I visited a pool retail chain that wants a cordless robotic pool cleaner to sell under its own label. Its customers own family and small hotel pools. They are tired of one machine for the floor and a hand net for the leaves on top.

The cleaner must scrub floor, walls and waterline, then float and skim the surface by itself. Volume is 100,000 a year.

What they asked for:
- Pools up to 3.5 m deep and 250 m² of floor, on tile, liner or concrete, with 5 hours of floor cleaning on a charge.
- At least 20,000 litres an hour through the filter at full power. The filter holds 5 litres or more, keeps back grit of 0.2 mm, and is emptied from above without tools.
- Afloat, it takes in leaves over a width of at least 280 mm. Once at the waterline, it changes to floating within three minutes.
- No larger than 480 by 480 mm in plan and 320 mm high, and no heavier than 12 kg dry.
- One person lifts it out by a handle. Full of water and leaves, that is a pull of 150 N. It must drain by itself.
- Bathers may be near: no more than 30 V d.c. in the water, and a 12 mm test finger must not reach any turning blade, even with lid and filter out.
- IP68. Chlorinated water, and long days in the sun beside the pool.
- The owner's phone can reach it whenever it is afloat.

The maker is an appliance firm with its own moulding, sheet-metal, machining and electronics shops. Outside suppliers cover castings, forgings, extrusions, rubber, foam, wire goods, motors, batteries and standard parts.

---

**What the pool asks of it**

Positions are in mm: x across, y toward the tail, z up from the pool floor, with the origin midway between the wheels. Three cases set the design:
- On a wall it must cling and climb, so it has to be nearly weightless in water.
- Afloat, the surface must pass through its mouth.
- At 3.5 m, everything dry carries 0.35 bar.

**1. Sink and float with air**

Flooded, it is trimmed with foam to weigh about 6 N. Open-footed chambers take in 1.7 l of air, which lifts 17 N and leaves 11 N to raise the hood out of the water.
- Holding the robot up with a downward jet would take the same 17 N, about all that the main pump gives at 70 W, against a mean budget of 43 W.
- A sealed ballast tank would need walls for 0.35 bar. Open bells have the same pressure on both sides.

Two peristaltic pumps draw air in the handle, which is dry at the waterline. At 0.6 l/min each, shared by two channels, a rear chamber of 0.62 l takes longest: 0.62/0.3 = 2.1 minutes. Stopped, they pinch their tubes, so no valves are needed. Each chamber has its own channel, so a roll moves no air between chambers.

**2. Basket ahead, dry box behind, air above**

The basket stands behind the mouth and serves both the floor slot and the skimming door. It holds 255 × 96 × 245 mm less the inlet's riser, or 5.7 l. Battery and track motors lie low in one dry box behind it, which steadies the robot afloat. Potting each drive separately would save the large seal, but would put encoders and gearheads in the water.

**3. One axial pump, straight up**

High flow at low head suits an axial impeller, and its jet through the lid also presses the robot to a wall. A centrifugal wheel would need a volute and another bend.
- The blades have a pitch of 57.6 mm and sweep 3,080 mm². At 2,800 rpm that is 8.3 l/s without slip. I estimate 7.1 l/s (25,600 l/h), good to 15 %.
- The outlet leaves about 3,050 mm² free, so the jet leaves at 2.3 m/s and pushes with 7.1 × 2.3 = 16 N.
- The motor gives 0.24 N m, and the estimated need is 0.23. That is too close to call: the torque has to be measured, and a longer stack fitted if it falls short.
- A head of 6 kPa on a 34 mm radius pushes the shaft down with 22 N. The bearings' wave washer preloads with 30 N.

**4. Tracks that also turn the brushes**

Tracks keep a long contact on walls and over ledges. Each wheel has a 58-tooth ring gear. The rear one is driven through a step gear at 8.9:1, and every wheel turns its own brush at 58/24 = 2.4 times its speed. Separate brush motors would add wet drives and seals.
- Need at each driven wheel: two brushes at 0.3 N m take 1.45 N m, and half the 6 N climb takes 0.16 N m.
- Available: 2.5 N m rated. The gearhead could give 0.6 × 8.9 = 5.3 N m, so a current limit holds the peak to 3 N m and spares the acetal teeth.
- Speed: 34 rpm on a 52.5 mm pitch radius gives 0.19 m/s.

The pinion runs in its own chassis bush and floats on two flats of the motor shaft, so tooth forces stay off the seal.

**5. A door that suction shuts**

The door folds forward, so suction presses it onto its gasket. A rearward door would swing into the basket. The 0.4 N m drive opens it against about 1.4 kPa, so the main pump slows first. Afloat, water stands about 18 mm over the sill and 23 mm under the lintel. Two thrusters, estimated at 1 N each, steer it. A small jet pump feeds two nozzles that draw leaves in.

**6. Keeping water out and fingers off**

The box has a 3 mm cord seal squeezed to 2.4 and fourteen screws. Pressure-type lip seals guard both track shafts, and two in series guard the pump. Eleven M8 sockets stand on the lid, so wet units, all but the aerial, change with the box shut. Bars in the flow guide's intakes, a guard ring above the impeller and the thrusters' shrouds leave gaps under 12 mm. At the flow guide's foot, where a finger could enter, the motor tower leaves less than 10 mm to go up.

**7. Power and wiring**

Twelve 21700 cells, six in series, give 21.6 V and 10 Ah, and 25.2 V when full. Leads run over the deck under the floats. Air and jet hoses run along the sides. The aerial sits in the dry handle. The slide switch cuts every drive through the load switch.

**How it is made**

At 100,000 a year nearly every piece is moulded:
- ASA for unpainted outside pieces; PC-ABS, painted, for hood, lid, lip and side panels.
- ABS for the deck, ducts and other covered pieces; PP for the basket, so that its mesh welds in.
- Acetal for gears, wheels and rollers; TPU tracks; TPE brushes.
- PBT-GF30 for the dry box, its lid and the end bell, with bearing seats bored after moulding.
- PP-GF30 for impeller, flow guide, shrouds and propellers; HDPE for air chambers, so that their floors weld in.
- Silicone flaps and door gasket, compression moulded; bead-foam floats.
- Exceptions: a turned 316 pump shaft, stamped motor brackets inside the dry box, headed titanium charge contacts, die-cut mesh and battery pad, coiled latch springs, and two circuit boards.

Walls are mostly 2.5 mm. Edges where mould halves shut on each other lean 3°.

Bought: motors, pumps, battery, sensors, connectors, 608 bearings, seals, plain bushes, pins, hoses and screws.

**Order of assembly**

1. Build the pump into the box lid, with sockets, impeller and flow guide.
2. Fit track motors, battery and board in the box; close it and test it through the relief valve's port.
3. Press pins and bushes into the chassis; fit drain flap, box, sensors and brushes.
4. Fit gears, wheels and tracks; clip on the covers with their rollers.
5. Fit the deck with its side panels and thrusters, then tail and lip.
6. Add bow tank, mouth, plugs, chambers, pumps, floats and hoses.
7. Screw on the hood; drop in the basket and latch the lid.

In service, lid and basket lift out by hand. Brushes come off from below, but only after the track covers, tracks, wheels and brush gears of both sides, since the gears' shafts reach 15 mm into them.

**Check against the brief**

- Size: met. 430 mm over the rollers, about 438 as the brush fins turn, 285.5 high, within 480 by 480 and 320.
- Mass: met, 10.4 kg of the 12 allowed.
- Five hours: to be tested. 216 Wh over 43 W gives 5.0 h, with no reserve for an ageing pack. At nine tenths of peak speed the main pump alone needs 0.23 N m × 293 rad/s × 0.9³ = 49 W, so over the floor the controller must slow it from the first charge, and further as the pack ages; what that costs in pick-up has to be tested.
- 250 m²: to be tested. 0.19 m/s × 0.255 m of brush × 5 h sweeps about 870 m², which leaves room for turns and overlaps.
- Walls and waterline: to be tested. At nine tenths of peak speed the jet gives 16 × 0.9² = 13 N; on that alone, holding 6 N needs a friction of 6/13 = 0.46.
- 20,000 l/h: to be tested. At 21.6 V the pump reaches only about nine tenths of peak speed, or 23,000 l/h, and 19,600 if the true flow is 15 % below my estimate. In that case it needs a motor wound for 21.6 V.
- Filter: volume met, 5.7 l against 5, emptied without tools. The mesh is 0.15 mm; leakage past gasket and riser is to be tested.
- Mouth: width met, about 320 mm at the waterline where 280 will do. Trim is to be tested: at 0.25 N/mm, a robot 18 × 0.25 = 4.5 N too light floats with its sill dry, so its foam must be matched to its weight.
- Floating in three minutes: 2.1 by calculation; to be tested.
- 3.5 m and IP68: to be tested. The box floor sees about 50 MPa at its rib tips if its edges only rest.
- Handle: to be tested. The two front hood screws take about 105 N each, near 1 MPa on their threads.
- Draining: to be tested, through four 44 × 14 windows.
- 30 V: met, 25.2 V.
- Test finger: to be tested. The gaps are under 12 mm, but a tapered fingertip reaches some way past them, and comes nearest to the blades at the thrusters. Each shroud needs a ring across its spokes to split the 9.8 mm gap ahead of the propeller, at some cost in thrust.
- Phone: to be tested afloat.
- Chlorine and sun: to be tested.

Weak spots still open: grip on slick tile rests on estimated press forces. Friction must be measured on wet tile, liner and concrete, and a softer track used if it is too low. The tracks have no tensioner, and need one if they creep slack on test. The M8 sockets are alike, so leads can be swapped; they need colour marks, and circuits that survive a swap. The latch springs are 304, which salt water may attack, and must become 316.

The worst: the pump shaft and both track motor shafts are unhardened under their lips, and a worn groove would let water in to the lithium cells. They must be surface-hardened there by a process that keeps 316 rustproof, which makes them dearer.

The model below still lacks the shroud rings, the hardened shafts, the pump's slower setting, the 316 springs and the swap-proof sockets. I won't release it without all five.

design.py (build123d, millimetres) builds the pieces and their assembly, and ends with product, the parts list, where each made piece names the folder of its shop programs. Its other words: bodies: what moves as one, the first standing still; joins: how the copies of a body hold; joints: a tree, each at 0 in the pose drawn; after: joints that move first; holds_by: the pair that keeps a setting, or hand, or load; loose: taken away before the rest moves; stops: copies that meet at the end of a range; couples: gears, screws, belts and cables; rolls: how it runs on the floor; springs: their two ends; cables: drawn only; order: each copy with the way it comes from, and how far; show: about six seconds of the product at work; along: threaded on before the wire is fixed; yearly: how many are made in a year; spec: the ratings, loads, sizes and flows of such a product; drives: what moves each axis. Part 1 of 4:

FILE: design.py
"""Cordless tracked pool robot with a skimming mouth. x runs across, the mouth faces -y, the pool floor is z = 0."""

import math
from bisect import bisect
from functools import cache
from itertools import accumulate

from build123d import *


# Mouldings and screws
WALL, SEAM, RECESS = 2.5, 0.4, 3.6  # usual wall; gap between two panels; depth of the lid's seat
DRAFT, RIB_DRAFT, SHUT_OFF = 1, 0.6, 3  # the last for edges along which the halves of a mould shut on each other
GATE_POCKET = 0.6  # depth of the recess that takes a gate's vestige on a face that bears
COVE, RIB_COVE = 1.2, 0.8  # radii of inside corners: between walls, and at the roots of ribs and bosses
SMALL, LARGE = 2.9, 3.5  # the two tapping screws
PILOT, CLEAR, BOSS = {SMALL: 2.3, LARGE: 2.8}, {SMALL: 3.3, LARGE: 3.9}, {SMALL: 6.4, LARGE: 7.4}

# Skin of the upper body
NOSE, TAIL = -211, 196.5  # its ends
SILL, WAIST, BELT, TOP = 123, 200, 212, 285.5  # lower edge, foot of the hood, seam under the frame, crown
HALF_WIDTH, WIDEST_Y, NARROWING = 189.5, -110, 10  # the sides draw in by NARROWING over 240
CROWN_Y, CROWN_FALL = -130, 31  # the crown falls by CROWN_FALL over 270
CORNER_R, BROW, BROW_LENGTH = 24, 13, 41  # front corners in plan; the brow rolls down over the mouth
FULLNESS = (3.7, 4.7)  # of the hood's section at nose and tail: 2 would be an ellipse
TUCK = [(113, 17, 1), (125, 7.5, 1), (140, 2.6, 1), (162, 0.6, 0.9), (184, 0, 0.4)]  # z, how far the side curls under, share of the flank's flare
STATIONS = [-211, -210, -208, -204.5, -199, -191, -181, -168, -150, -125, -95, -60, -25, 10, 45, 78, 105, 127, 145, 159, 169, 177, 183, 187.5, 191, 193.5, 195, 196]
DUCT_ROWS = [(30, 193, 215), (215, 182.5, 203)]  # bulge over the thruster ducts: y, half width, shoulder
DUCT_STEP = [(42, 115), (86, 228)]  # its slanted front: y, z
STERN, STERN_APEX, STERN_R, STERN_TOP = (181, 183.5, 9), 214, 900, 207  # rear face: its corners in plan, where their tangents meet, its radius, its upper edge
STERN_SEAM = 177  # between flanks and rear panel

# Panel outlines: corners as (u, v, radius)
CHEEK = [(-230, 150.6), (-180, 153.3, 80), (-135, 160, 22), (-135, 216, 9), (-230, 235)]  # y, z; the lower edge rises by the shut-off's angle
BROW_EDGE = [(200, 205), (200, 212), (149, 271, 50)]  # x, z; half
FLANK = [(-93, 108), (-43, 216, 30), (20, 221, 300), (150, 213, 300), (230, 212.2), (230, 108)]  # y, z
INTAKE = [(-51, 137, 6), (-24, 189, 16), (60, 189, 12), (42, 137, 10)]  # y, z
LID_EDGE, LID_LEVEL, LID_BEVEL = [(174, -160, 22), (175, 0, 900), (165, 154, 45), (0, 175, 950)], 245, 30  # x, y at that level; half
HAND_HOLE = [(96, -181, 3), (93, -150, 22)]  # x, y; half
LIP_END, LIP_NOTCH = -168, [(126, 118), (112, 138, 6)]
SEAM_Y = -208  # the brow's edge and the lip's notch have their sizes here, and lean toward the tail
VANE_Z, INTAKE_BEVEL = 166, (183.5, 30)  # the bevel starts at this x, at this angle
GRILLE, GRILLE_BARS, GROOVE_X = [(133, 190), (175, 190, 6), (175, 134, 20), (133, 134)], (181, 171.5, 162, 152.5, 143), 55
OUTLET_Y, OUTLET, OUTLET_BARS, OUTLET_FOOT = 10, (73, 68, 30), (-18, 0, 18), 266
SCOOP_Z, SCOOP_SLOPE = 277, 4.5  # floor of the scoop at the outlet's centre
LID_VENTS = [(-122, -114), (0, -53), (122, -114)]
BROW_SLOTS, BROW_SLOT_Y, RIM_SLOTS = (-91, 0, 91), -199, (-88, -44, 0, 44, 88)
LIP_SLOT, SILL_SLOTS = (140, 136), (-162, -41, 41, 162)
SIDE_FINGERS, FLANK_FINGERS = [(181.5, -125, BELT), (181.5, -62, BELT)], [(178, 25, 221), (172, 120, 214)]  # inner edge, y, seam
STERN_FINGERS, FINGER_T, FINGER_REACH, LIP_STOPS = [(80, 186, BELT), (115, 183, BELT)], 1.6, 7, (35, 100)  # x, inner edge, seam

# Mouth
FUNNEL = [(-213, 166.5, 155, 267.5, 39, 20), (-206, 160, 158.5, 264, 35, 18), (-171, 149, 162, 259, 30, 16), (-151, 118, 194, 252, 10, 8), (-139.6, 117.5, 194.5, 251.5, 9.7, 8)]  # y, half width, floor, roof, upper and lower radius
FAIRING, FAIRING_Y = [(172, 232), (153, 210, 30), (136, 202, 8), (136, 184, 8), (153, 178, 20), (172, 163)], -207
JET, JET_RISE, JET_TOE = (150, 193), 15, 10  # x, z; aimed up and inward, they break the surface 140 ahead of the mouth
JET_FLANGE, JET_SHANK, JET_HOLE, JET_PITCH = 13, 9.6, 2, 3  # two holes in each nozzle: 4 l/min in all at 0.25 bar
DOOR_Y, DOOR_Z, DOOR_HALF, DOOR_TOP, DOOR_SWING = -143.6, 199.2, 115.5, 250.7, 90  # it folds forward, so suction presses it shut
DOOR_HUB, DOOR_CASE, DOOR_SHAFT, DOOR_FLAT, DOOR_GRIP = 110.5, 128.5, 5, 1.75, 14
DOOR_RIM, DOORWAY = 4.25, (110.5, 205.5, 247)  # the opening that its rim closes: half width, sill, lintel
GASKET_FACE, GASKET_ROOT, GASKET_WEB, GASKET_WIPE = -139.55, -135.4, 1.2, 0.4  # the door shuts on its face, and its lip is bent by the basket
DOOR_SEAT, DOOR_EARS = -151, [(134, DOOR_Z - 15), (134, DOOR_Z + 15)]

# Latch
LATCH_HALF, LATCH_Y, LATCH_TOP, LATCH_TRAVEL = 47, -151, 282.3, 3
SHELF_Z, SHELF_BACK, SLIDE_Z = 257, -137, 271  # the slide lies behind the middle of the button, so a finger can't cock it
SPRING_Z, POST_CORE_Z = SLIDE_Z - 3.1, SLIDE_Z - 7  # the latch's posts are cored from below up to their screws
LATCH_POST, LATCH_SPRING_X, LOOP_Y = (36, -140.9), 20, -145
SPRING_D, SPRING_WIRE, SPRING_FREE = 5, 0.5, 17
MAGNET_AT, MAGNET_Z, MAGNET_D, MAGNET_H = (44, 135), 244, 12, 5

# Running gear
AXLE_Y, AXLE_Z = 158, 56
TRACK_IN, TRACK_OUT, TRACK_R, TREAD_R, TRACK_RIBS = 159, 193, 54, 56, 48
TRACK_STRETCH = 1.2  # moulded short by this at each end, so that it sits with 15 N of tension
WHEEL_R, WHEEL_LUGS, WEB_X, HUB_END = 51, 33, 168, 187
PITCH_R = (WHEEL_R + TRACK_R) / 2  # of the track's neutral line, on which ribs and lugs have the same pitch
WHEEL_BUSH, BRUSH_BUSH, PINION_BUSH, WALL_BUSH = (10, 12, 20, 18), (16, 18, 12, 24), (14, 16, 12, 22), (8, 10, 5.5, 15)  # bore, outside, length, flange
AXLE_D, AXLE_L, END_FLOAT, AXLE_CLIP = 10, 55, 0.3, (7, 14, 0.9)  # the wheel floats by END_FLOAT each way; the clip's groove, outside, thickness
MODULE, BACKLASH, GEAR_FACE = 1.5, 0.25, 8
RING_TEETH, BRUSH_TEETH, PINION_TEETH, STEP_TEETH = 58, 24, 14, 30
GEAR_X = 159  # inner face of the gears that run in the ring gear
STEP_GATE = (0, 11.5)  # a stub in the step gear's hollow takes the sprue, clear of both thrust faces
BRUSH_Z, BRUSH_R, BARREL_R, BRUSH_IN, BRUSH_LENGTH = 40, 41.3, 26, 4, 130  # the floor bends each fin by 1.2 as it passes
FIN_ROWS, FIN_PITCH, FIN_ROOT, FIN_TIP, FIN_HOOK = 12, 60, 50, 34, 4  # the tip trails the root by FIN_HOOK degrees
CORE_R, CORE_KEYS, DRIVE_HEX, STRETCH = 23, 4, 12, 0.5  # the sleeve is stretched over its core
BRUSH_Y = AXLE_Y + math.sqrt((MODULE * (RING_TEETH - BRUSH_TEETH) / 2) ** 2 - (AXLE_Z - BRUSH_Z) ** 2)
STEP_Y = AXLE_Y - MODULE * (RING_TEETH - PINION_TEETH) / 2
MOTOR_Y = STEP_Y - MODULE * (STEP_TEETH + PINION_TEETH) / 2
COVER_X, COVER_FACE, COVER_R, COVER_CREASE = 193.5, 201, 53, 32
ROLLER_X, ROLLER_Y, ROLLER_R, ROLLER_Z, ROLLER_H = 201, 190, 14, 44, 13
BRACKET_SEAT, BRACKET_SCREW_Z, STRAP = 186.5, 61.3, 3  # a knock presses the roller against the strap behind it
CLIP_Y, CLIP_Z, CLIP_W, BARB, BARB_PLAY = 80, 30, 14, 0.8, 0.2

# Chassis
BELLY, FENDER_R, FENDER_EDGE, FENDER_SLOT_X = 12, 56, 75, 138
TUB_X, TUB_Y, TRAY_X, RIM_X = 135.7, 132, 139, 158  # inside at the floor; side trays
COLLAR, COLLAR_BLEND = [(157, -196, 22), (157, 180, 28), (0, 205, 750)], 8
COAMING = 140.2  # half size of the wall that carries the tub up to the deck
HOOD_VENTS, HOOD_DRAINS, DECK_VENTS = [(110, -150), (110, 150)], [(100, -190), (100, 183), (40, 183)], [(131, -150), (124, 148)]
SLOT_HALF, SLOT_Z, SLOT_BACK = 75, 97, 148
SUPPORT_SCREWS, SUPPORT_Z = (-16.5, 16.5), 88  # along y from the brushes' axis, driven from below between the brushes
INLET_Y, INLET, INLET_BELL = -79.5, (202, 23), 3.5  # suction slot, and the radius of its mouth
DRAIN_Y, FLAP_Y, FLAP, FLAP_PLUGS, PLUG_Y = 50, -84, (208, 36), (-80, 0, 80), -13
SONAR, SONAR_FEET, SIDE_SENSOR, SENSOR_EAR_Z = (-168, 112), (20, -160), (148.5, -35), 44

# Deck, with the suction well round basket and pump
DECK_Z = SILL + WALL
DECK_TOP = DECK_Z + WALL
DECK = [(177.5, -196, 22), (177.5, 40, 200), (168, 178, 10), (0, 205, 900)]
WELL, WELL_TOP, WELL_WALL = [(136, -136, 6), (136, -22, 8), (54, 28, 20), (38, 60, 20)], 255.5, 2.2
DECK_SCREWS, DECK_GATE = [(148, -152), (148, -75), (110, 158)], (0, 64)  # a stub takes the sprue
FRAME_POSTS = [(150, -125, 255), (-150, -125, 255), (120, 22, 255), (-120, 22, 255), (0, 130, 240)]
PANEL_FOOT_X, SIDE_FEET, FLANK_FEET = 170, (-145, -102), (-70, 20, 100)
LIP_FOOT, STERN_FEET, LINER_FOOT, LUG_Z, LINER_FOOT_Z = (154, -186), [(70, 182), (122, 176)], (171, -172), 135, 160
CABLE_D, SENSOR_LEAD, PLUG_WAY = 3.5, (147.3, -35), 13.5  # the sensors' plugs pass through chassis and deck
PLUG_SLOT = 18  # in the deck, a plug passes beside another sensor's lead
AERIAL, AERIAL_AT, COAX_X, COAX_Z = (30, 10, 1.5), (-70, -198), -156, 250  # it lies in the handle, which is dry afloat; its lead runs beside the left intake hose

# Basket
BASKET_Y, BASKET, BASKET_Z, BASKET_TOP, BASKET_WALL = -81.5, (262, 103), 20, 268, 2.5
RISER, RISER_TOP, MESH_T, GRIP_Z = (218, 45), 48, 0.3, 254
UPSTAND_Z = RISER_TOP - BASKET_WALL
MESH_ROWS, MESH_BAR = (32, 106, 174, 242), 6

# Dry box and main pump
BOX, BOX_Z, BOX_RIM, BOX_WALL = [(115, -17, 14), (115, 120.5, 14)], 22, 100, 3
BOX_SCREWS = [(x, y) for x in (-98, -36, 36, 98) for y in (-25, 128.5)] + [(x, y) for x in (-123, 123) for y in (0, 55, 110)]
BOX_FEET, BOX_GATE = [(x, y) for x in (-90, 90) for y in (5, 100)], (18, 53)  # a stub takes the sprue, and ends over a drain window of the chassis
GEARBOX_X, SEAL_X, SHAFT_END, SHAFT_FLATS, SHEET = 98, 116, 135, 6, 1.52
MOTOR_FOOT_Z, MOTOR_FOOT, MOTOR_PCD = 34, (105.5, 13.5), 28
CELL_D, CELL_L, BATTERY_Y, BATTERY_Z, BATTERY = 21.4, 72, 29, 25, (136, 78, 45)
TRAY_Z, TRAY_FOOT, BOARD_Z, BOARD, BOARD_HOLE = 72.7, (82, 22), 83, (150, 78), (62, 34)
CONNECTOR_Z, CONNECTOR_X, CONNECTOR_Y, PUMP_PLUG, JET_PLUG = BOARD_Z + 8, 75, (5, 17, 29, 41, 53), (39, 17), (36, -2)
TURRET, TURRET_Y, TURRET_TOP, TURRET_PITCH = (75, 54), 93.5, DECK_Z - 0.1, (17, 16)  # it stands on the lid and carries every socket, dry behind
SOCKET_HOLE, SOCKET_TAIL, PLUG_SEAT, PLUG_L = 10.2, 7, 1.5, 43  # M8 A connectors
POT, VALVE_AT = (8, 6), (92, 62)  # cup for the aerial's lead: bore, depth; relief valve
PUMP_Y, TOWER_TOP, STATOR_TOP, STACK, BEARING_Z = 12, 171, 134, 20, (103, 147)
STATOR_Z = STATOR_TOP - STACK
BELL_SCREWS, BELL_R, SEAT_R, WAVE = (0, 90, 180), 33, 11.01, (17.8, 21.6, 0.3, 1.2)  # both seats are bored for 608 bearings; wave washer: bore, outside, sheet, fitted height
IMPELLER_Z, IMPELLER_R, IMPELLER_H, BLADE_RISE, BLADE_EDGE = 174, 34, 20, 9.6, 0.4  # at its edges a blade has this share of its thickness
GUIDE_Z, GUIDE_R, GUIDE_LEGS, GUIDE_FOOT_R, VANE_FOOT = 113, 36.3, (-20, 55, 125, 200), 45, 214
VANE_TOP, CONE_R = 236, 5.5  # above the vanes the hub runs out in a cone, so the water slows before the outlet
GUARD_R, GUARD_PITCH, GUARD_BAR = 23.5, 18, 4.5  # ring on the vanes; bars in the intakes, in degrees: no gap takes a finger

# Thrusters and buoyancy
# Flooded it weighs 6 N, so the pump holds it on a wall. Its chambers take 1.7 l of air; it then floats nearly level, the water 18 over the door's sill and 23 under its lintel.
# Rear chambers and side floats cut the surface, 0.25 N for each mm: while it skims, the outlet's 1 N of thrust sinks it by 4.
THRUST_X, THRUST_Z, SHROUD_Y, PROP_R = 156.5, 163, 120, 19
DUCT_IN, DUCT_RIM, DUCT_H, DUCT_EARS, DUCT_EAR_Z, DUCT_LEAD = 131, 176, 58, (10, 100), 198, (149, 66)
BOW_TANK, BOW_TANK_Y, BOW_Z, BOW_PORT = (250, 63, 60.5), -171.7, 129.5, (-148, 174)
BOW_ROOF = [(-215, 153.5), (-169, 158, 10), (-149, 190, 4), (-130, 190)]  # under the mouth's ramp: y, z
REAR_CHAMBER, REAR_CHAMBER_AT, REAR_PORT_Z, REAR_LUG_X = (68, 100, 108), (92, 86), 103.5, -16
CHAMBER_WALL, CHAMBER_R, SNORKEL, SNORKEL_Y = 2, 5, (112, 268.9), -200
SIDE_FLOAT = [(141, -115, 4), (170, -115, 4), (170, -52, 10), (128.5, 10, 3), (110, 10, 8), (110, 25, 3), (68.5, 25, 3), (141, -19, 12)], 110, [(152, -100), (158, -58), (100, 16)]  # outline, height, pegs
STERN_FLOAT = [(69, 148, 4), (114, 148, 4), (114, 174, 4), (69, 174, 4)], 68, [(79, 161), (99, 161)]
FLOAT_Z, PEG_D, PEG_H = 133.5, 4.6, 22  # leads pass under the floats
AIR_PUMP_AT, AIR_HEAD, AIR_HEAD_Z, PUMP_EAR, AIR_PORT, AIR_PORT_Z = (50, 165), (32, 26), 194, 20, 9, 206.5  # head: width, height
JET_PUMP_AT, JET_PUMP_Z, JET_PORT, TEE_Z = (0, 157), 155, (165, 172), 226  # its outlet: y, z
AIR_HOSE, JET_HOSE, SPIGOT = (4, 6.5, 10), (6, 9, 15), 9  # bore, outside, bend

# Rear panel
LIGHT_Z, LIGHT = 205, (37, 2.6)
SWITCH_Z, SWITCH, SWITCH_TRAVEL = 184, (30, 12), 7
PORT_Z, PORT = 147, (59, 27)
PORT_FLOOR, CONTACT_X, POD_Y, POD_EAR_X, SWITCH_EAR_X, PANEL_BOARD = 191, 10, 187, 31, 23, (44, 13)

CUT, KEEP = Mode.SUBTRACT, Mode.INTERSECT
ON_BASE = (Align.CENTER, Align.CENTER, Align.MIN)


# ---------------------------------------------------------------- sketches and features


def spot(axis, u, v, w):
    """The point (u, v) of a sketch that lies at w along the axis: x has (y, z), y has (x, z), z has (x, y)."""
    return Vector({"x": (w, u, v), "y": (u, w, v), "z": (u, v, w)}[axis])


def rounded(points, radii, close):
    """Straight runs through the points, with an arc at each corner that has a radius."""
    stops = []
    for k, (p, r) in enumerate(zip(points, radii)):
        if not r:
            stops.append((p, None, p))
            continue
        a, b = (points[k - 1] - p).normalized(), (points[(k + 1) % len(points)] - p).normalized()
        half = math.acos(a.dot(b)) / 2
        stops.append((p + a * (r / math.tan(half)), p + (a + b).normalized() * (r / math.sin(half) - r), p + b * (r / math.tan(half))))
    edges = []
    for k, (start, middle, end) in enumerate(stops):
        if middle is not None:
            edges.append(Edge.make_three_point_arc(start, middle, end))
        if (close or k + 1 < len(stops)) and (stops[(k + 1) % len(stops)][0] - end).length > 1e-6:
            edges.append(Edge.make_line(end, stops[(k + 1) % len(stops)][0]))
    return Wire(edges)


def outline(axis, corners, w, grow=0):
    """A closed sketch through corners (u, v[, radius]), offset outward by grow."""
    flat = [Vector(*c[:2]) for c in corners]
    hand = math.copysign(1, sum(a.cross(b).Z for a, b in zip(flat, flat[1:] + flat[:1])))
    points, radii = [], []
    for k, corner in enumerate(corners):
        a, b = (flat[k] - flat[k - 1]).normalized(), (flat[(k + 1) % len(flat)] - flat[k]).normalized()
        p = flat[k] + (a + b).cross(Vector(0, 0, hand)) * (grow / (1 + a.dot(b)))
        points.append(spot(axis, p.X, p.Y, w))
        radii.append(max(corner[2] + grow * math.copysign(1, a.cross(b).Z * hand), 0.3) if len(corner) > 2 and corner[2] else 0)
    return rounded(points, radii, True)


def rect(w, h, r=0, at=(0, 0)):
    return [(at[0] + u * w / 2, at[1] + v * h / 2, r) for u, v in ((-1, -1), (1, -1), (1, 1), (-1, 1))]


def span(u0, u1, v0, v1, r=0):
    return [(u0, v0, r), (u1, v0, r), (u1, v1, r), (u0, v1, r)]


def whole(half):
    """The corners of a symmetric sketch from those of its right half."""
    return [*half, *((-c[0], *c[1:]) for c in reversed(half) if c[0])]


def lean(length, degrees):
    return abs(length) * math.tan(math.radians(degrees))


def polar(r, degrees, at=(0, 0)):
    return at[0] + r * math.cos(math.radians(degrees)), at[1] + r * math.sin(math.radians(degrees))


def pad(axis, corners, start, end, draft=0, grow=0):
    """The sketch extruded from start to end; it narrows on the way by the draft, or widens if that is negative."""
    if not draft:
        return Solid.extrude(Face(outline(axis, corners, start, grow)), spot(axis, 0, 0, end - start))
    return Solid.make_loft([outline(axis, corners, start, grow), outline(axis, corners, end, grow - lean(end - start, draft))], True)


def peg(axis, at, start, end, d, draft=0):
    """A circle extruded likewise."""
    plane = Plane(spot(axis, *at, start), z_dir=spot(axis, 0, 0, end - start))
    if not draft:
        return Solid.make_cylinder(d / 2, abs(end - start), plane)
    return Solid.make_cone(d / 2, d / 2 - lean(end - start, draft), abs(end - start), plane)


def block(x0, x1, y0, y1, z0, z1):
    return pad("z", span(x0, x1, y0, y1), z0, z1)


def turned(profile):
    """The sketch (r, z[, radius]) revolved about z."""
    return Solid.revolve(Face(outline("y", profile, 0)), 360, Axis.Z)


def edges_at(shape, axis, w):
    """The edges that lie in the plane at w along the axis."""
    return ShapeList(edge for edge in shape.edges() if all(abs((edge @ u).dot(spot(axis, 0, 0, 1)) - w) < 0.001 for u in (0, 0.3, 0.6, 1)))


def creases(shape, inside=False):
    """The shape's outside corners, or its inside ones, where they turn by more than 30 degrees."""
    normals, found = {}, ShapeList()
    for face in shape.faces():
        for edge in face.edges():
            normal = face.normal_at(edge @ 0.5)
            if normals.setdefault(edge, normal).cross(normal).dot(edge % 0.5) * (1 if inside else -1) > 0.5:
                found.append(edge)
    return found


def eased(shape, axis, w, radius=COVE):
    """The pad or room with a radius round its end at w."""
    return shape.fillet(radius, edges_at(shape, axis, w))


def rooted(shape, axis, w, radius=COVE):
    """The wall, rib or boss with a radius round its root, where it stands on a face at w."""
    face = pad(axis, rect(900, 900), w, w - math.copysign(5, shape.center().dot(spot(axis, 0, 0, 1)) - w))
    both = shape + face
    return both.fillet(radius, [edge for edge in edges_at(both, axis, w) if edge.length < 899]) - face


def pair(*shapes):
    return [copy for shape in shapes for copy in (shape, shape.mirror(Plane.YZ))]


def ends(*shapes):
    return [copy for shape in shapes for copy in (shape, shape.mirror(Plane.XZ))]


def around(shape, angles):
    return [shape.rotate(Axis.Z, angle) for angle in angles]


def evenly(count, start=0):
    return [start + 360 * k / count for k in range(count)]


def sides(*places):
    return [(s * p[0], *p[1:]) for p in places for s in (1, -1)]


def bosses(axis, places, top, root, screw=SMALL, depth=None, cove=0):
    """Screw bosses with their pilot holes, in the part that is being built."""
    pegs = [peg(axis, at, top, root, BOSS[screw], -RIB_DRAFT) for at in places]
    add([rooted(boss, axis, root, cove) for boss in pegs] if cove else pegs)
    bottom = top + math.copysign(depth, root - top) if depth else root
    add([peg(axis, at, top, bottom, PILOT[screw], 0 if abs(top - bottom) < 6 else 0.5) for at in places], mode=CUT)


def ribs(along_x, along_y, top, root, width=1.6):
    """Drafted ribs along z: (x0, x1, y) for those that run along x, (y0, y1, x) for those along y."""
    strips = [span(a, b, at - width / 2, at + width / 2) for a, b, at in along_x] + [span(at - width / 2, at + width / 2, a, b) for a, b, at in along_y]
    return [pad("z", strip, top, root, -RIB_DRAFT) for strip in strips]


def foot(axis, across, z, screw, root):
    """A flat foot, underside at z, that reaches along x or y from root to past its screw; the slot is open, so the mould needs no slide."""
    tip = screw + math.copysign(6, screw - root)
    slab = pad(axis, rect(14, WALL, 0, (across, z + WALL / 2)), tip, root, -RIB_DRAFT, -lean(6, RIB_DRAFT))
    a, b, w = screw + math.copysign(8, screw - root), screw + math.copysign(CLEAR[SMALL] / 2, root - screw), CLEAR[SMALL] / 2
    slot = [(a, across - w - 0.1), (b, across - w, 1.5), (b, across + w, 1.5), (a, across + w + 0.1)]
    return slab - pad("z", slot if axis == "x" else [(c[1], c[0], *c[2:]) for c in slot], z - 1, z + WALL + 1)


def spigot(axis, at, root, way, hose=AIR_HOSE):
    """A barbed spigot for the hose."""
    d = hose[0] / 2
    shape = turned([(0, -1), (d + 0.1, -1), (d + 0.1, SPIGOT - 4), (d + 0.5, SPIGOT - 4), (d - 0.1, SPIGOT), (0, SPIGOT)])
    return Plane(spot(axis, *at, root), z_dir=spot(axis, 0, 0, way)) * shape


def flatted(d, flat, start, end, draft=0):
    """A shaft, or its hole, along z with a flat at x = flat."""
    return peg("z", (0, 0), start, end, d, draft) & pad("z", span(-d, flat, -d, d), start, end, draft)


def two_flats(d, across, start, end, draft=0):
    return peg("z", (0, 0), start, end, d, draft) & pad("z", rect(across, 2 * d), start, end, draft)


def teeth(count, start, end, ring=False):
    """Involute teeth at 20 degrees, the first along +x; for a ring gear, the room inside it."""
    pitch = MODULE * count / 2
    base = pitch * math.cos(math.radians(20))
    tip, root = (pitch + 1.25 * MODULE, pitch - 0.65 * MODULE) if ring else (pitch + MODULE, pitch - 1.25 * MODULE)
    involute = lambda r: math.tan(a := math.acos(min(base / r, 1))) - a
    half = lambda r: math.degrees((math.pi * MODULE / 2 + (BACKLASH if ring else -BACKLASH) / 2) / (2 * pitch) + involute(pitch) - involute(r))
    low = max(base, root)
    edges = []
    for angle in evenly(count):
        at = lambda r, side, turn=0: Vector(*polar(r, angle + turn + side * half(r)), start)
        flank = (low, (low + tip) / 2, tip)
        edges += [Edge.make_three_point_arc(*(at(r, -1) for r in flank)), Edge.make_line(at(tip, -1), at(tip, 1)), Edge.make_three_point_arc(*(at(r, 1) for r in flank[::-1]))]
        gap = [at(low, 1), *([at(root, 1), at(root, -1, 360 / count)] if root < low else []), at(low, -1, 360 / count)]
        edges += [Edge.make_line(a, b) for a, b in zip(gap, gap[1:])]
    return Solid.extrude(Face(Wire(edges)), Vector(0, 0, end - start))


# ---------------------------------------------------------------- the skin


def arch(station, wall):
    """The skin's section at a station, wall inside its outer face."""
    y = station - wall * (2 * station - NOSE - TAIL) / (TAIL - NOSE)
    narrowing = NARROWING * ((y - WIDEST_Y) / 240) ** 2
    width, height = HALF_WIDTH - narrowing - wall, TOP - WAIST - CROWN_FALL * abs((y - CROWN_Y) / 270) ** 2.7 - wall * 1.03
    width -= lean(max(WIDEST_Y - y, 0), 0.7)  # draft for the cheeks and the lip
    width -= (CORNER_R - wall) * (1 - math.sqrt(1 - (max(NOSE + CORNER_R - 1.3 - y, 0) / (CORNER_R - wall)) ** 2))
    height -= (BROW - wall / 2) * (1 - (1 - (max(NOSE + BROW_LENGTH - y, 0) / (BROW_LENGTH + 0.3 - wall)) ** 3) ** (1 / 3))
    fade = 1 - (max(y, 0) / (TAIL + 0.15 - wall)) ** 22
    width, height = width * fade**0.55, height * fade**0.28
    power = 2 / (FULLNESS[0] + (FULLNESS[1] - FULLNESS[0]) * ((y - NOSE) / (TAIL - NOSE)) ** 2)
    turns = [k * math.pi / 800 for k in range(401)]
    fine = [Vector(width * abs(math.cos(t)) ** power * (1 - 0.008 * math.sin(t) ** power), y, WAIST + height * math.sin(t) ** power) for t in turns]
    run = [0, *accumulate((b - a).length for a, b in zip(fine, fine[1:]))]
    marks = [(bisect(run, s := share * run[-1]) - 1, s) for share in (0, 0.05, 0.11, 0.18, 0.26, 0.35, 0.46, 0.6, 0.79)]
    half = [Vector(width + (6 * math.tanh(narrowing / 6) * flare - tuck) * width / HALF_WIDTH, y, z) for z, tuck, flare in TUCK]
    half += [fine[i] + (fine[i + 1] - fine[i]) * ((s - run[i]) / (run[i + 1] - run[i])) for i, s in marks]
    points = [*half, Vector(0, y, WAIST + height), *(Vector(-p.X, y, p.Z) for p in reversed(half))]
    steps = [15, 16, 22, 22, 16, 12, 14, 16, 19, 22, 27, 34, 46, 51]
    return Wire([Edge.make_spline(points, parameters=[0, *accumulate(steps + steps[::-1])]), Edge.make_line(points[-1], points[0])])


@cache
def skin(wall=0):
    return Solid.make_loft([arch(station, wall) for station in STATIONS])


@cache
def stern(wall=0):
    """All in front of the rear face, which leans in below the waist and is bevelled above it."""
    plan = whole([(260, -50), STERN, (0, STERN_APEX, STERN_R)])
    return Solid.make_loft([outline("z", plan, z, grow) for z, grow in ((105, -4 - wall), (STERN_TOP - wall / 3, -wall), (216, -5 - 1.2 * wall), (235, -5.5 - 1.2 * wall))], True)


@cache
def hull(wall=0):
    """The skin behind the side panels, with the bulges over the thruster ducts."""
    sections = [outline("y", whole([(w - 15, 110), (w, 140, 40), (w, z, 5), (w - 45, z + 21)]), y, -wall) for y, w, z in DUCT_ROWS]
    step = Solid.make_loft([outline("x", [*((y + back, z) for y, z in DUCT_STEP), (240, 228), (240, 115)], x, -wall) for x, back in ((150, -30), (200, 6))], True)
    bulge = (Solid.make_loft(sections, True) & stern(wall)).cut(*pair(block(150, 200, 0, 120, 100, 240) - step), block(-150, 150, 0, 100, 100, 240))
    return (skin(wall) - block(-200, 200, 165, 220, 100, 194)) + bulge


def lid_zone(grow=0):
    return pad("z", whole(LID_EDGE), LID_LEVEL - 25, LID_LEVEL + 50, -LID_BEVEL, grow - lean(25, LID_BEVEL))


def liner_zone(grow=0):
    return pad("x", CHEEK, -230, 230, 0, grow) + pad("y", whole(BROW_EDGE), -230, -197, SHUT_OFF, grow + lean(230 + SEAM_Y, SHUT_OFF))


def flank_zone(grow=0):
    return pad("x", FLANK, -230, 230, 0, grow)


def funnel(wall=0):
    """The mouth's passage, or its outside."""
    shifts = (0, 0.3, 0.55, 0.55, 0)
    sections = [outline("y", whole([(w, z0, r0), (w, z1, r1)]), y + shift * wall, wall) for (y, w, z0, z1, r1, r0), shift in zip(FUNNEL, shifts)]
    return Solid.make_loft(sections, True)


def fairings(wall=0):
    return pair(pad("y", FAIRING, FAIRING_Y + wall, -150, -DRAFT, -wall))


def scoop(wall=0):
    """The hollow round the outlet, which runs out toward the tail."""
    bowl = pad("z", whole([(39, -37, 33), (41, 130, 10)]), -wall, 12, -66, wall / 4)
    return Pos(0, OUTLET_Y, SCOOP_Z) * Rot(-SCOOP_SLOPE, 0, 0) * bowl


def finger_ribs(axis, places):
    """Ribs at a panel's upper edge, which reach up between the frame's wall and its forks."""
    starts = [((y, x) if axis == "x" else (x, y), z) for x, y, z in places]
    return [pad(axis, span(at - FINGER_T / 2, at + FINGER_T / 2, z - 12, z + FINGER_REACH), inner, inner + 20, -RIB_DRAFT) for (at, inner), z in starts]


def fingers(axis, places, wall):
    """The same, rooted in the panel's wall and cut back to clear the frame's."""
    return [shape for rib in finger_ribs(axis, places) for shape in (rib & wall, rib & skin(WALL + 0.15))]


def forks():
    """They hang in the frame behind the panels' fingers."""
    walls = [pad("z", rect(1.6, 12, 0, (x - 1, y)), z + 2, 270, -RIB_DRAFT) for x, y, z in SIDE_FINGERS + FLANK_FINGERS]
    return pair(*walls, *(pad("z", rect(12, 1.6, 0, (x, y - 1)), z + 2, 250, -RIB_DRAFT) for x, y, z in STERN_FINGERS))


# ---------------------------------------------------------------- hood


LINTEL_HALF = DOORWAY[0] + lean(DOORWAY[2] - DOORWAY[1], SHUT_OFF)


def make_frame():
    hole, well = whole(HAND_HOLE), whole(WELL)
    with BuildPart() as frame:
        add(skin() & block(-230, 230, -230, 230, BELT, 300))
        add([flank_zone(SEAM), liner_zone(SEAM)], mode=CUT)
        add(skin(WALL) - lid_zone(3.4), mode=CUT)
        add(skin(RECESS + WALL), mode=CUT)
        add(lid_zone(SEAM) - skin(RECESS), mode=CUT)  # recess for the lid
        fillet(creases(frame.part, inside=True).filter_by_position(Axis.X, -1, 1).filter_by_position(Axis.Z, LID_LEVEL - 10, TOP).filter_by_position(Axis.Y, 0, TAIL), 1)  # both corners of its step, all round
        # walls of the hand hole, skirt over the well, latch shelf, cups for screws and magnets
        walls = pad("z", hole, 290, 250, RIB_DRAFT, WALL + 0.4) - pad("x", [(-190, 266), (-153, 252), (-140, 252), (-140, 240), (-190, 240)], -110, 110)
        skirt, opening = pad("z", well, 290, WELL_TOP, RIB_DRAFT, WALL + 0.4), pad("z", well, 300, 240, -RIB_DRAFT, -0.5)
        add(skirt & skin(RECESS + WALL / 2))
        fillet(frame.edges(Select.NEW), COVE)
        add(opening, mode=CUT)
        shelf = pad("z", span(-LATCH_HALF - 3, LATCH_HALF + 3, LATCH_Y + 2, SHELF_BACK + WALL), SHELF_Z - WALL, 290, -RIB_DRAFT)
        cups = [peg("z", (x, y), z, 290, 13, -DRAFT) for x, y, z in FRAME_POSTS] + [peg("z", at, MAGNET_Z - MAGNET_H - WALL, 290, MAGNET_D + 9.5, -DRAFT) for at in sides(MAGNET_AT)]
        keys = ribs([(s * 138.6, s * 145, -95) for s in (1, -1)], [(62.6, 69, x) for x in (-20, 0, 20)], WELL_TOP - 6, 290)  # they pass the handle's pull to the well
        add([cup & skin(RECESS + WALL / 2) for cup in cups])
        fillet(frame.edges(Select.NEW), RIB_COVE)
        add(walls.fuse(*keys).cut(opening).fuse(shelf) & skin(RECESS + WALL / 2))
        add((walls & skin(WALL / 2)) - lid_zone(2))
        add((skirt & skin(WALL + 0.15)).cut(block(-LATCH_HALF - 1, LATCH_HALF + 1, -150, -120, 240, 300), scoop(WALL + 0.15), opening))  # land on which suction seats the lid
        add([(fork & skin(WALL / 2)) - (lid_zone(2) - skin(RECESS + WALL / 2)) for fork in forks()])
        add([pad("z", hole, 290, 245, -RIB_DRAFT, -0.2), opening - block(-60, 60, -150, SHELF_BACK + 3, 230, SLIDE_Z - 0.3)], mode=CUT)
        add([*frame_hollows(), lid_key(SEAM)], mode=CUT)
        add(pad("z", span(-DOOR_HALF, DOOR_HALF, -138.3, -136.1), DOORWAY[2], SHELF_Z - 0.2, -RIB_DRAFT) & doorway(-0.1))  # lintel of the doorway
        fillet(creases(frame.part, inside=True).filter_by_position(Axis.X, -1, 1).filter_by_position(Axis.Z, SHELF_Z - WALL - 0.1, SHELF_Z - WALL + 0.1), RIB_COVE)  # under the shelf
        add([peg("z", at, SLIDE_Z - 0.2, SHELF_Z, 8.5, -RIB_DRAFT) for at in sides(LATCH_POST)])
        add([peg("z", at, SLIDE_Z + WALL + 0.3, SHELF_Z, 6, 0) for at in sides(LATCH_POST)])
        for across, top in ((-3.4, SPRING_Z + 1.1), (0, SPRING_Z - SPRING_D / 2 - 0.2), (3.4, SPRING_Z + 1.1)):  # spring channels
            add(pair(*ribs([], [(LATCH_Y + 7, SHELF_BACK + 1, LATCH_SPRING_X + across)], top, SHELF_Z, 1.2)))
        add(pair(peg("z", LATCH_POST, SLIDE_Z + WALL + 0.3, POST_CORE_Z, PILOT[SMALL], 0.5), peg("z", LATCH_POST, POST_CORE_Z, 250, 2.8, -RIB_DRAFT)), mode=CUT)
        add([peg("z", (x, y), z - 1, z + 4, CLEAR[LARGE]) for x, y, z in FRAME_POSTS], mode=CUT)
        add([pad("z", rect(12, 2.6, 1.2, (x, BROW_SLOT_Y)), 272, 290) for x in BROW_SLOTS], mode=CUT)  # air vents in the handle
    return frame.part


def frame_hollows():
    """What the frame's upper face forms below the hood: the latch's bay, screw cups and magnet seats."""
    bay = pad("z", span(-LATCH_HALF - 0.5, LATCH_HALF + 0.5, LATCH_Y + WALL + 0.3, SHELF_BACK), SHELF_Z, 295, -RIB_DRAFT)
    bay = bay.fillet(COVE, edges_at(bay, "z", SHELF_Z).sort_by(Axis.Y)[1:])  # behind the button and beside it
    bay += pad("y", whole([(LATCH_HALF - 2.7, SHELF_Z, 5), (LATCH_HALF + 2, 295)]), LATCH_Y - 3, LATCH_Y + WALL + 0.5)  # the button fills it
    bay += pad("z", span(-LATCH_HALF - 0.45, LATCH_HALF + 0.45, LATCH_Y + 4, SHELF_BACK + 6), SLIDE_Z - 0.3, 295, -RIB_DRAFT)
    r = MAGNET_D / 2 + 0.06
    seats = [Pos(*at, MAGNET_Z) * turned([(0, -MAGNET_H), (r, -MAGNET_H), (r, -0.5), (r + 2.3, -0.5), (r + 2.9, 35), (0, 35)]) for at in sides(MAGNET_AT)]
    return [bay, *seats, *(peg("z", (x, y), z + WALL, 295, 8.2, -DRAFT) for x, y, z in FRAME_POSTS)]


def loop_window():
    return block(-6.5, 6.5, LOOP_Y - 1, LOOP_Y + 3.5, SLIDE_Z - 0.3, SLIDE_Z + 5)


def lid_key(grow=0):
    """Under the lid's rear edge; it centres the lid and takes the gate."""
    return block(-9 - grow, 9 + grow, 164 - grow, 167.3 + grow, 243.1 - grow, 255)


def lid_notch():
    return pad("z", whole([(HAND_HOLE[0][0] + 2, -215), HAND_HOLE[1]]), 278, 290, -15, -0.3)


def make_lid():
    outlet, r = rect(*OUTLET, (0, OUTLET_Y)), MAGNET_D / 2 + 0.06
    rim = rect(*BASKET, 5, (0, BASKET_Y))
    with BuildPart() as lid:
        add(skin() & lid_zone())
        add(skin(WALL) - scoop(WALL), mode=CUT)
        below = [pad("z", outlet, 284, OUTLET_FOOT, DRAFT, WALL + 0.2), pad("z", rect(22, 2, 0, (0, LOOP_Y + 1)), SLIDE_Z - 5, 290, -0.55)]  # outlet collar; latch loop
        below += [peg("z", at, MAGNET_Z + 0.2, 280, MAGNET_D + 3.6, -DRAFT) for at in sides(MAGNET_AT)]
        below += [pad("z", rim, BASKET_TOP + 0.1, 290, -RIB_DRAFT, -0.6) - pad("z", rim, BASKET_TOP, 291, RIB_DRAFT, -1.9)]  # closes the basket and holds it down
        add([shape & skin(WALL / 2) for shape in below] + [lid_key() & skin(0.1)])
        add([pad("z", outlet, 290, OUTLET_FOOT + 1.5, DRAFT, 0.2), peg("z", (0, PUMP_Y), OUTLET_FOOT - 1, OUTLET_FOOT + 2, 2 * guide_radius(GUIDE_TOP)) & pad("z", outlet, 260, 270, 0, -0.2)], mode=CUT)  # its foot is round, as the flow guide is
        add([pad("z", rect(2.2, OUTLET[1] + 2 - abs(x) / 3.6, 0, (x, OUTLET_Y)), OUTLET_FOOT, 281, DRAFT) for x in OUTLET_BARS])
        add(scoop(), mode=CUT)
        add(lid_notch(), mode=CUT)
        add([loop_window(), *(peg("z", at, 270, 290, 3) for at in LID_VENTS)], mode=CUT)
        add([(Pos(*at, MAGNET_Z) * turned([(0, 0), (r, 0), (r, MAGNET_H + 0.2), (r - 0.8, MAGNET_H + 0.2), (r - 1.1, 30), (0, 30)])) & skin(WALL + 0.2) for at in sides(MAGNET_AT)], mode=CUT)
    return lid.part


LATCH_FACE = whole([(LATCH_HALF - 3, SHELF_Z + 0.3, 5), (LATCH_HALF, LATCH_TOP, 3)])


def make_latch():
    with BuildPart() as latch:
        add(pad("y", LATCH_FACE, LATCH_Y, LATCH_Y + WALL) & pad("x", [(LATCH_Y + 0.5, 250), (LATCH_Y, LATCH_TOP - 2), (LATCH_Y + 0.8, LATCH_TOP + 1), (LATCH_Y + 2.25, LATCH_TOP + 1), (LATCH_Y + WALL, SLIDE_Z + 1), (LATCH_Y + 2.25, 250)], -60, 60))
        add(pad("x", [(LATCH_Y + 1, LATCH_TOP - 6), (LATCH_Y - 1.5, LATCH_TOP - 3, 0.6), (LATCH_Y + 1, LATCH_TOP - 0.5)], -LATCH_HALF + 5, LATCH_HALF - 5))  # finger ridge
        add(block(-LATCH_HALF + 3, LATCH_HALF - 3, LATCH_Y + 1.5, SHELF_BACK + 0.8, SLIDE_Z, SLIDE_Z + WALL))  # slide
        add([pad("z", rect(6.4, 6.4 + LATCH_TRAVEL - 0.2, 3.1, (x, y - LATCH_TRAVEL / 2)), SLIDE_Z - 1, SLIDE_Z + 4) for x, y in sides(LATCH_POST)], mode=CUT)
        add(block(-12.5, 12.5, LATCH_Y + WALL, LOOP_Y + 3, SLIDE_Z - 1, SLIDE_Z + 4), mode=CUT)
        add(pad("x", [(LOOP_Y + 0.5, SLIDE_Z), (LOOP_Y + 4, SLIDE_Z), (LOOP_Y + 4, SLIDE_Z + 4), (LOOP_Y + 2.6, SLIDE_Z + 4), (LOOP_Y + 0.5, SLIDE_Z + 0.8)], -5.5, 5.5))  # nose with its lead-in
    return latch.part


def make_latch_spring():
    with BuildPart() as spring:
        Cylinder(SPRING_D / 2, SHELF_BACK - LATCH_Y - WALL, align=ON_BASE)
        Hole(SPRING_D / 2 - SPRING_WIRE, 20)
    return spring.part


# ---------------------------------------------------------------- mouth


def roof_notch():
    """The hand hole opens into the mouth."""
    return pad("y", whole([(100, 249), (100, 280)]), -185, -135, -SHUT_OFF)


def shaft_slots():
    """The door's shafts lie in these."""
    return pair(pad("y", span(DOOR_HUB + 2, DOOR_CASE - 3, DOOR_Z - 2.9, DOOR_Z + 2.9), DOOR_Y - 2.9, -135, -SHUT_OFF))


def on_jet(side):
    """On the nozzle's seat; z points back along its stream."""
    aim = Vector(-side * math.tan(math.radians(JET_TOE)), -1, math.tan(math.radians(JET_RISE)))
    return Location(Plane((side * JET[0], FAIRING_Y, JET[1]), x_dir=aim.cross(Vector(0, 0, 1)), z_dir=-aim))


def jet_dish(depth=0):
    """The hollow in front of the right-hand nozzle's seat."""
    return peg("y", JET, FAIRING_Y - 5, FAIRING_Y + 6, JET_FLANGE + 1.2, DRAFT) & (on_jet(1) * peg("z", (0, 0), depth, -10, 30))


def make_liner():
    with BuildPart() as liner:
        add((skin() & liner_zone()) - skin(WALL))
        add([block(-150, 150, NOSE - 1, SEAM_Y, BROW_EDGE[-1][1], 280), *pair(block(120, 171, -204, -195, 240, 280))], mode=CUT)  # flat for the gate; blunt edges under the frame
        add((funnel(WALL) & skin(WALL / 2)).cut(*fairings(WALL)))
        add(funnel().cut(*fairings()), mode=CUT)
        add([roof_notch(), *shaft_slots()], mode=CUT)
        add(pair(*(peg("y", JET, FAIRING_Y + 1, FAIRING_Y + 1 + 6 * way, JET_FLANGE + 4.5, DRAFT) & (on_jet(1) * peg("z", (0, 0), face, -10 * way, 30)) for face, way in ((0, -1), (WALL, 1)))))  # tilted seats for the nozzles
        add(pair(jet_dish(), peg("y", (JET[0] + 0.2, JET[1] - 0.4), -215, -198, JET_SHANK + 1.5)), mode=CUT)
        add([pad("y", rect(7, 2, 0, (x, 270.7)), -215, -205) for x in RIM_SLOTS] + [pad("y", rect(10, 2, 0, (x, 152)), -215, -208) for x in SILL_SLOTS], mode=CUT)
        outside = funnel(WALL / 2)
        add(pair(*((shape - outside) & skin(WALL / 2) for shape in [foot("y", LINER_FOOT[0], LINER_FOOT_Z, LINER_FOOT[1], -212), *(peg("y", at, DOOR_SEAT, -172, BOSS[SMALL], -DRAFT) for at in DOOR_EARS)])))
        add(pair(*(peg("y", at, DOOR_SEAT, DOOR_SEAT - 7.8, PILOT[SMALL], 0.5) for at in DOOR_EARS)), mode=CUT)
        # air inlets: clips that hold the intake hoses' ends in the handle, which is dry on a wall and afloat
        add(pair(pad("y", rect(AIR_HOSE[1] + 2.6, 8, 0, (SNORKEL[0], SNORKEL[1] - 2.4)), SNORKEL_Y + 10, NOSE + 1.5, -DRAFT) - outside))
        add(pair(peg("y", SNORKEL, SNORKEL_Y + 11, NOSE + WALL + 0.2, AIR_HOSE[1] - 0.25, RIB_DRAFT) - funnel(WALL - 0.3)), mode=CUT)
        fillet(creases(liner.part, inside=True).filter_by_position(Axis.X, -1, 1).filter_by(lambda edge: edge.length > DOOR_HALF), COVE)  # behind the rim, and at both ends of the ramp
    return liner.part


def lip_zone(grow=0):
    edge = [(-230, 127), (LIP_END, SILL - 0.15), (LIP_END, 170), (-230, 170)]
    return pad("x", edge, -230, 230, 0, grow) - pad("x", CHEEK, -240, 240, 0, SEAM - grow) - pad("y", whole(LIP_NOTCH), -240, -150, SHUT_OFF, lean(240 + SEAM_Y, SHUT_OFF) - grow)


def make_lip():
    with BuildPart() as lip:
        add(skin() & lip_zone())
        add([skin(WALL), block(-230, 230, NOSE, 0, 100, SILL)], mode=CUT)
        add([pad("y", rect(13, 2.6, 1.2, at), -215, -200) for at in sides(LIP_SLOT)], mode=CUT)
        add(pair(foot("y", LIP_FOOT[0], LUG_Z, LIP_FOOT[1], NOSE + 2)))
        add(pair(*(pad("y", rect(1.5, 9, 0, (x, 145)), BOW_TANK_Y - BOW_TANK[1] / 2 - 0.1, NOSE + 1.5, -DRAFT) for x in LIP_STOPS)))  # they bear on the bow tank
    return lip.part


def door_bores():
    return [Plane((s * DOOR_HUB, DOOR_Y, DOOR_Z), (0, 0, 1), (s, 0, 0)) * flatted(DOOR_SHAFT + 0.1, DOOR_FLAT + 0.05 if s > 0 else DOOR_SHAFT - 1, 1, -DOOR_GRIP - 0.5) for s in (1, -1)]


def make_door():
    step = DOOR_Z + 3.2
    face = [(DOOR_HALF, step), (DOOR_HALF, DOOR_TOP, 9)]
    with BuildPart() as door:
        add(pad("y", whole([(DOOR_HUB, DOOR_Z - 3.9), (DOOR_HUB, step), *face]), DOOR_Y - WALL / 2, DOOR_Y + WALL / 2))
        add(pad("y", whole(face), DOOR_Y + 1, DOOR_Y + DOOR_RIM, DRAFT) - pad("y", whole(face), DOOR_Y, DOOR_Y + 5, -DRAFT, -1.7))  # sealing rim
        add(pair(peg("x", (DOOR_Y, DOOR_Z), DOOR_HUB - DOOR_GRIP - 2, DOOR_HUB, 8.6)))
        add(door_bores(), mode=CUT)
    return door.part

def make_doorway_gasket():
    """Grips the doorway's edge; its lip lies on the basket all round the window, so that nothing passes the filter."""
    hole, tip = whole([DOORWAY[:2], (LINTEL_HALF, DOORWAY[2])]), GASKET_ROOT + 4
    flare = lambda root, end: Solid.make_loft([outline("y", hole, GASKET_ROOT, root), outline("y", hole, tip, end)], True)
    with BuildPart() as gasket:
        add(pad("y", span(-DOOR_HALF - 0.5, DOOR_HALF + 0.5, DOORWAY[1] - 4, DOORWAY[2] + 4), GASKET_FACE, GASKET_FACE + 2))  # the door's rim lies on this
        add([pad("y", hole, GASKET_FACE, GASKET_ROOT, 0, 1), flare(0.3, 2.7)])
        add([pad("y", hole, GASKET_FACE, GASKET_ROOT, 0, -GASKET_WEB), flare(-GASKET_WEB, 1.9)], mode=CUT)
        add([well_room(WELL_WALL).cut(well_room(), pad("y", hole, -145, -130)), basket_shape(GASKET_WIPE)], mode=CUT)
    return gasket.part


def door_flange():
    """The plate by which the door's motor and its bearing are screwed to the liner."""
    return pad("y", rect(11, 40, 3, (DOOR_EARS[0][0], DOOR_Z)), DOOR_SEAT, DOOR_SEAT + WALL).cut(*(peg("y", at, DOOR_SEAT - 1, DOOR_SEAT + 4, CLEAR[SMALL]) for at in DOOR_EARS))


def make_door_bearing():
    with BuildPart() as bearing:
        add(door_flange())
        add(pad("y", span(DOOR_CASE, DOOR_CASE + 3.2, DOOR_Z - 5, DOOR_Z + 5), DOOR_SEAT + 1, DOOR_Y + 3.5, DRAFT))
        add(peg("x", (DOOR_Y, DOOR_Z), DOOR_CASE + 0.5, DOOR_HUB - 10, DOOR_SHAFT - 0.15))
        chamfer(bearing.faces().sort_by(Axis.X)[0].edges(), 0.5)
        mirror(about=Plane.YZ, mode=Mode.REPLACE)
    return bearing.part


def nozzle_bore():
    return peg("z", (0, 0), -1, 40, 4.1, -0.5)


def make_nozzle():
    """Along z from its seat; it is pushed into its hose, and then glued in from the front."""
    with BuildPart() as nozzle:
        add(turned([(0, -4.5), (4, -4.5, 1), (4.2, -1.2, 0.8), (JET_FLANGE / 2, -1), (JET_FLANGE / 2, 0), (JET_SHANK / 2, 0), (JET_SHANK / 2, WALL), (0, WALL)]))
        add(spigot("z", (0, 0), WALL, 1, JET_HOSE))
        add([nozzle_bore(), peg("z", (0, 0), -5, -3.5, 5.6)], mode=CUT)
        add([peg("z", at, -4, 0, JET_HOLE) for at in sides((JET_PITCH / 2, 0))], mode=CUT)
    return nozzle.part


# ---------------------------------------------------------------- sides and tail


@cache
def make_side_panel():
    with BuildPart() as panel:
        add(skin() & block(100, 230, LIP_END + SEAM, 0, SILL, BELT - SEAM))
        add([flank_zone(SEAM), pad("x", CHEEK, 0, 240, 0, SEAM)], mode=CUT)
        add(skin(WALL), mode=CUT)
        add([foot("x", y, SILL + 0.01, PANEL_FOOT_X, 190) & skin(WALL / 2) & block(0, 230, -230, 230, SILL - 1, 140) for y in SIDE_FEET])
        add(fingers("x", SIDE_FINGERS, skin(WALL / 2) & block(100, 230, LIP_END, 0, SILL, BELT - SEAM)))
    return panel.part


def make_left_side_panel():
    with BuildPart() as panel:
        mirror(make_side_panel(), about=Plane.YZ)
    return panel.part


def intake_bevel(grow=0):
    return pad("x", INTAKE, INTAKE_BEVEL[0] - 0.5, 196, -INTAKE_BEVEL[1], grow - 0.2)


@cache
def make_flank():
    with BuildPart() as flank:
        add(hull() & flank_zone() & block(100, 230, -120, STERN_SEAM, SILL, 240))
        add(hull(WALL), mode=CUT)
        inside = [pad("x", INTAKE, DUCT_RIM + 0.5, 195, -DRAFT, 2), intake_bevel(2.3), pad("x", rect(2, 40, 0, (SHROUD_Y + 1.2, THRUST_Z)), THRUST_X + 23.7, 195, -DRAFT)]
        inside += [peg("x", (y, DUCT_EAR_Z), DUCT_RIM, 195, BOSS[SMALL], -DRAFT) for y in DUCT_EARS] + [foot("x", y, SILL + 0.01, PANEL_FOOT_X, 190) for y in FLANK_FEET]
        add([shape & hull(WALL / 2) for shape in inside] + fingers("x", FLANK_FINGERS, hull(WALL / 2) & flank_zone()))
        add([pad("x", INTAKE, DUCT_RIM, 200, -DRAFT), intake_bevel()], mode=CUT)
        add(pad("x", span(-37.5, 53.5, VANE_Z - 1, VANE_Z + 1), DUCT_RIM + 2, 185.5, DRAFT))  # louvre
        add([peg("x", (y, DUCT_EAR_Z), DUCT_RIM, DUCT_RIM + 7.7, PILOT[SMALL], 0.5) for y in DUCT_EARS], mode=CUT)
    return flank.part


def make_left_flank():
    with BuildPart() as flank:
        mirror(make_flank(), about=Plane.YZ)
    return flank.part


def port_recess(grow=0):
    return pad("y", rect(*PORT, 5, (0, PORT_Z)), PORT_FLOOR - grow, 210, -DRAFT, grow)


def make_rear_panel():
    with BuildPart() as panel:
        add(hull() & flank_zone() & block(-230, 230, STERN_SEAM + SEAM, 230, SILL, 240))
        add(hull(WALL), mode=CUT)
        inside = [port_recess(WALL), *pair(*(foot("y", x, LUG_Z, y, 205) for x, y in STERN_FEET))]
        inside += [peg("y", at, POD_Y, 205, BOSS[SMALL], -DRAFT) for at in sides((POD_EAR_X, LIGHT_Z - 3), (SWITCH_EAR_X, SWITCH_Z))]
        add([shape & stern(WALL / 2) for shape in inside] + pair(*fingers("y", STERN_FINGERS, stern(WALL / 2) & flank_zone())))
        add(pair(pad("y", GRILLE, 170, 210).cut(*(block(120, 190, 160, 220, z - 1.1, z + 1.1) for z in GRILLE_BARS))), mode=CUT)
        add(pair(*(block(GROOVE_X, GRILLE[0][0] - 1, 180, 210, z - 0.6, z + 0.6) - stern(0.6) for z in GRILLE_BARS)), mode=CUT)
        add([port_recess(), pad("y", rect(*LIGHT, 1.2, (0, LIGHT_Z)), 185, 210, 0, 0.15), pad("y", rect(*SWITCH, 3, (0, SWITCH_Z)), 185, 210, 0, 0.2)], mode=CUT)
        add([peg("y", at, POD_Y, POD_Y + 8, PILOT[SMALL], 0.5) for at in sides((POD_EAR_X, LIGHT_Z - 3))], mode=CUT)
        add([peg("y", at, POD_Y, POD_Y + 11, PILOT[SMALL], 0.5) for at in sides((SWITCH_EAR_X, SWITCH_Z))], mode=CUT)
        add([peg("y", at, 180, 200, 4) for at in sides((CONTACT_X, PORT_Z))], mode=CUT)
    return panel.part


def make_light_pod():
    """Clear cup for the panel board; its bar shows through the rear panel."""
    cup = rect(PANEL_BOARD[0] + 1, PANEL_BOARD[1] + 1, 1.5, (0, LIGHT_Z - 1))
    with BuildPart() as pod:
        add(pad("y", cup, POD_Y - 8, POD_Y + 3, DRAFT, 2))
        add(pad("y", rect(2 * POD_EAR_X + 9, 9, 3, (0, LIGHT_Z - 3)), POD_Y - WALL, POD_Y))
        add(pad("y", rect(*LIGHT, 1.2, (0, LIGHT_Z)), POD_Y + 2, 200.8, RIB_DRAFT, 0.05))
        add([pad("y", cup, POD_Y - 8, POD_Y - 2, DRAFT), pad("y", cup, POD_Y - 3, POD_Y + 1, 0, -1.3)], mode=CUT)
        add([peg("y", at, 170, 200, CLEAR[SMALL]) for at in sides((POD_EAR_X, LIGHT_Z - 3))], mode=CUT)
    return pod.part


def make_port_cover():
    port = rect(*PORT, 5, (0, PORT_Z))
    with BuildPart() as cover:
        add(pad("y", port, PORT_FLOOR, 205, 0, -0.3) & stern(0.2))
        add(pad("y", port, PORT_FLOOR + 0.8, PORT_FLOOR + 3.2, 0, 0.25))  # sealing bead
        add(pad("y", port, PORT_FLOOR - 1, 205, 0, -2.3) & stern(2.4), mode=CUT)
        add(peg("y", (0, PORT_Z), 195, 205, 21) - peg("y", (0, PORT_Z), 190, 210, 19) - stern(0.8), mode=CUT)  # thumb ring
        add(pad("y", rect(12, 2.2, 0, (0, PORT_Z - PORT[1] / 2)), PORT_FLOOR + 4.5, 205), mode=CUT)  # nail notch
    return cover.part


CONTACT = [(0, -7), (1.7, -7), (2.03, -6.4), (2.03, 0), (3.6, 0), (3.6, 1.6), (3, 2.2), (0, 2.2)]


def make_contact():
    with BuildPart() as contact:
        add(turned(CONTACT))
    return contact.part


# ---------------------------------------------------------------- chassis and deck


def flanks(inset=0):
    """The fenders' outline in y, z."""
    return pad("x", span(-AXLE_Y - FENDER_R, AXLE_Y + FENDER_R, AXLE_Z - FENDER_R, AXLE_Z + FENDER_R, FENDER_R), -RIM_X, RIM_X, 0, -inset)


def tub(grow=0):
    floor = BELLY + WALL - grow
    return eased(pad("z", rect(2 * TUB_X, 2 * TUB_Y, 2), floor, 140, -0.55, grow), "z", floor, COVE + grow)


def sensor_bays(grow=0):
    """Hollows in the fenders' crowns: the front one opens as the slot, and both carry a brush support."""
    return [pad("z", span(-SLOT_HALF, SLOT_HALF, *ys, 6), SLOT_Z - grow, 140, -RIB_DRAFT, grow) for ys in ((-192, -SLOT_BACK), (SLOT_BACK, 189))]


@cache
def brush_wells():
    """The room round the brushes, open below and through the window in each fender."""
    half, front = TRAY_X - 2.3, AXLE_Y + FENDER_R - WALL
    well = pad("z", span(-half, half, TUB_Y + WALL - 0.1, 300), 0, 120, 0.55)
    hood = well & pad("x", [(100, -10), (front, -10), (front, AXLE_Z + FENDER_R - WALL, FENDER_R - WALL), (100, AXLE_Z + FENDER_R - WALL)], -RIM_X, RIM_X)
    side = half - lean(AXLE_Z, 0.55)
    window = pad("y", span(-TRAY_X, TRAY_X, -20, FENDER_EDGE, 10), 190, 290) & pad("y", whole([(side + lean(AXLE_Z, SHUT_OFF), 0), (side - lean(AXLE_Z, SHUT_OFF), 2 * AXLE_Z)]), 180, 300)  # its sides lean
    return ends(hood.fillet(COVE, creases(hood).filter_by_position(Axis.Z, 1, DECK_Z)) + (well & window))


def side_tray(reach=RIM_X + 1):
    """The right-hand tray for the gears, open toward the track."""
    room = pad("x", span(-AXLE_Y - FENDER_R, AXLE_Y + FENDER_R, AXLE_Z - FENDER_R, AXLE_Z + FENDER_R, FENDER_R), TRAY_X, reach, -RIB_DRAFT, -WALL - 0.2)
    room &= pad("x", span(-300, 300, BELLY + WALL + 0.2, 200), TRAY_X - 1, reach + 1, -RIB_DRAFT)
    return eased(room.fillet(2 * WALL, creases(room).filter_by_position(Axis.X, TRAY_X + 1, reach - 1)), "x", TRAY_X)


PINION_SEAT = GEAR_X - GEAR_FACE - 1 - END_FLOAT


def side_holes():
    """Through the right-hand wall: brush shafts, the motor's pinion, and the windows of the cover's clips."""
    holes = [peg("x", (y, BRUSH_Z), RIM_X - BRUSH_BUSH[2], TUB_X - 2, 17.4, RIB_DRAFT) for y in (-BRUSH_Y, BRUSH_Y)] + [peg("x", (MOTOR_Y, AXLE_Z), PINION_SEAT, TUB_X - 1, PINION_BUSH[1])]
    return holes + [pad("x", rect(CLIP_W + 0.4, 3, 0, (y, AXLE_Z + s * (CLIP_Z - 0.4))), TRAY_X + 1, TUB_X - 1) for y in (-CLIP_Y, CLIP_Y) for s in (1, -1)]
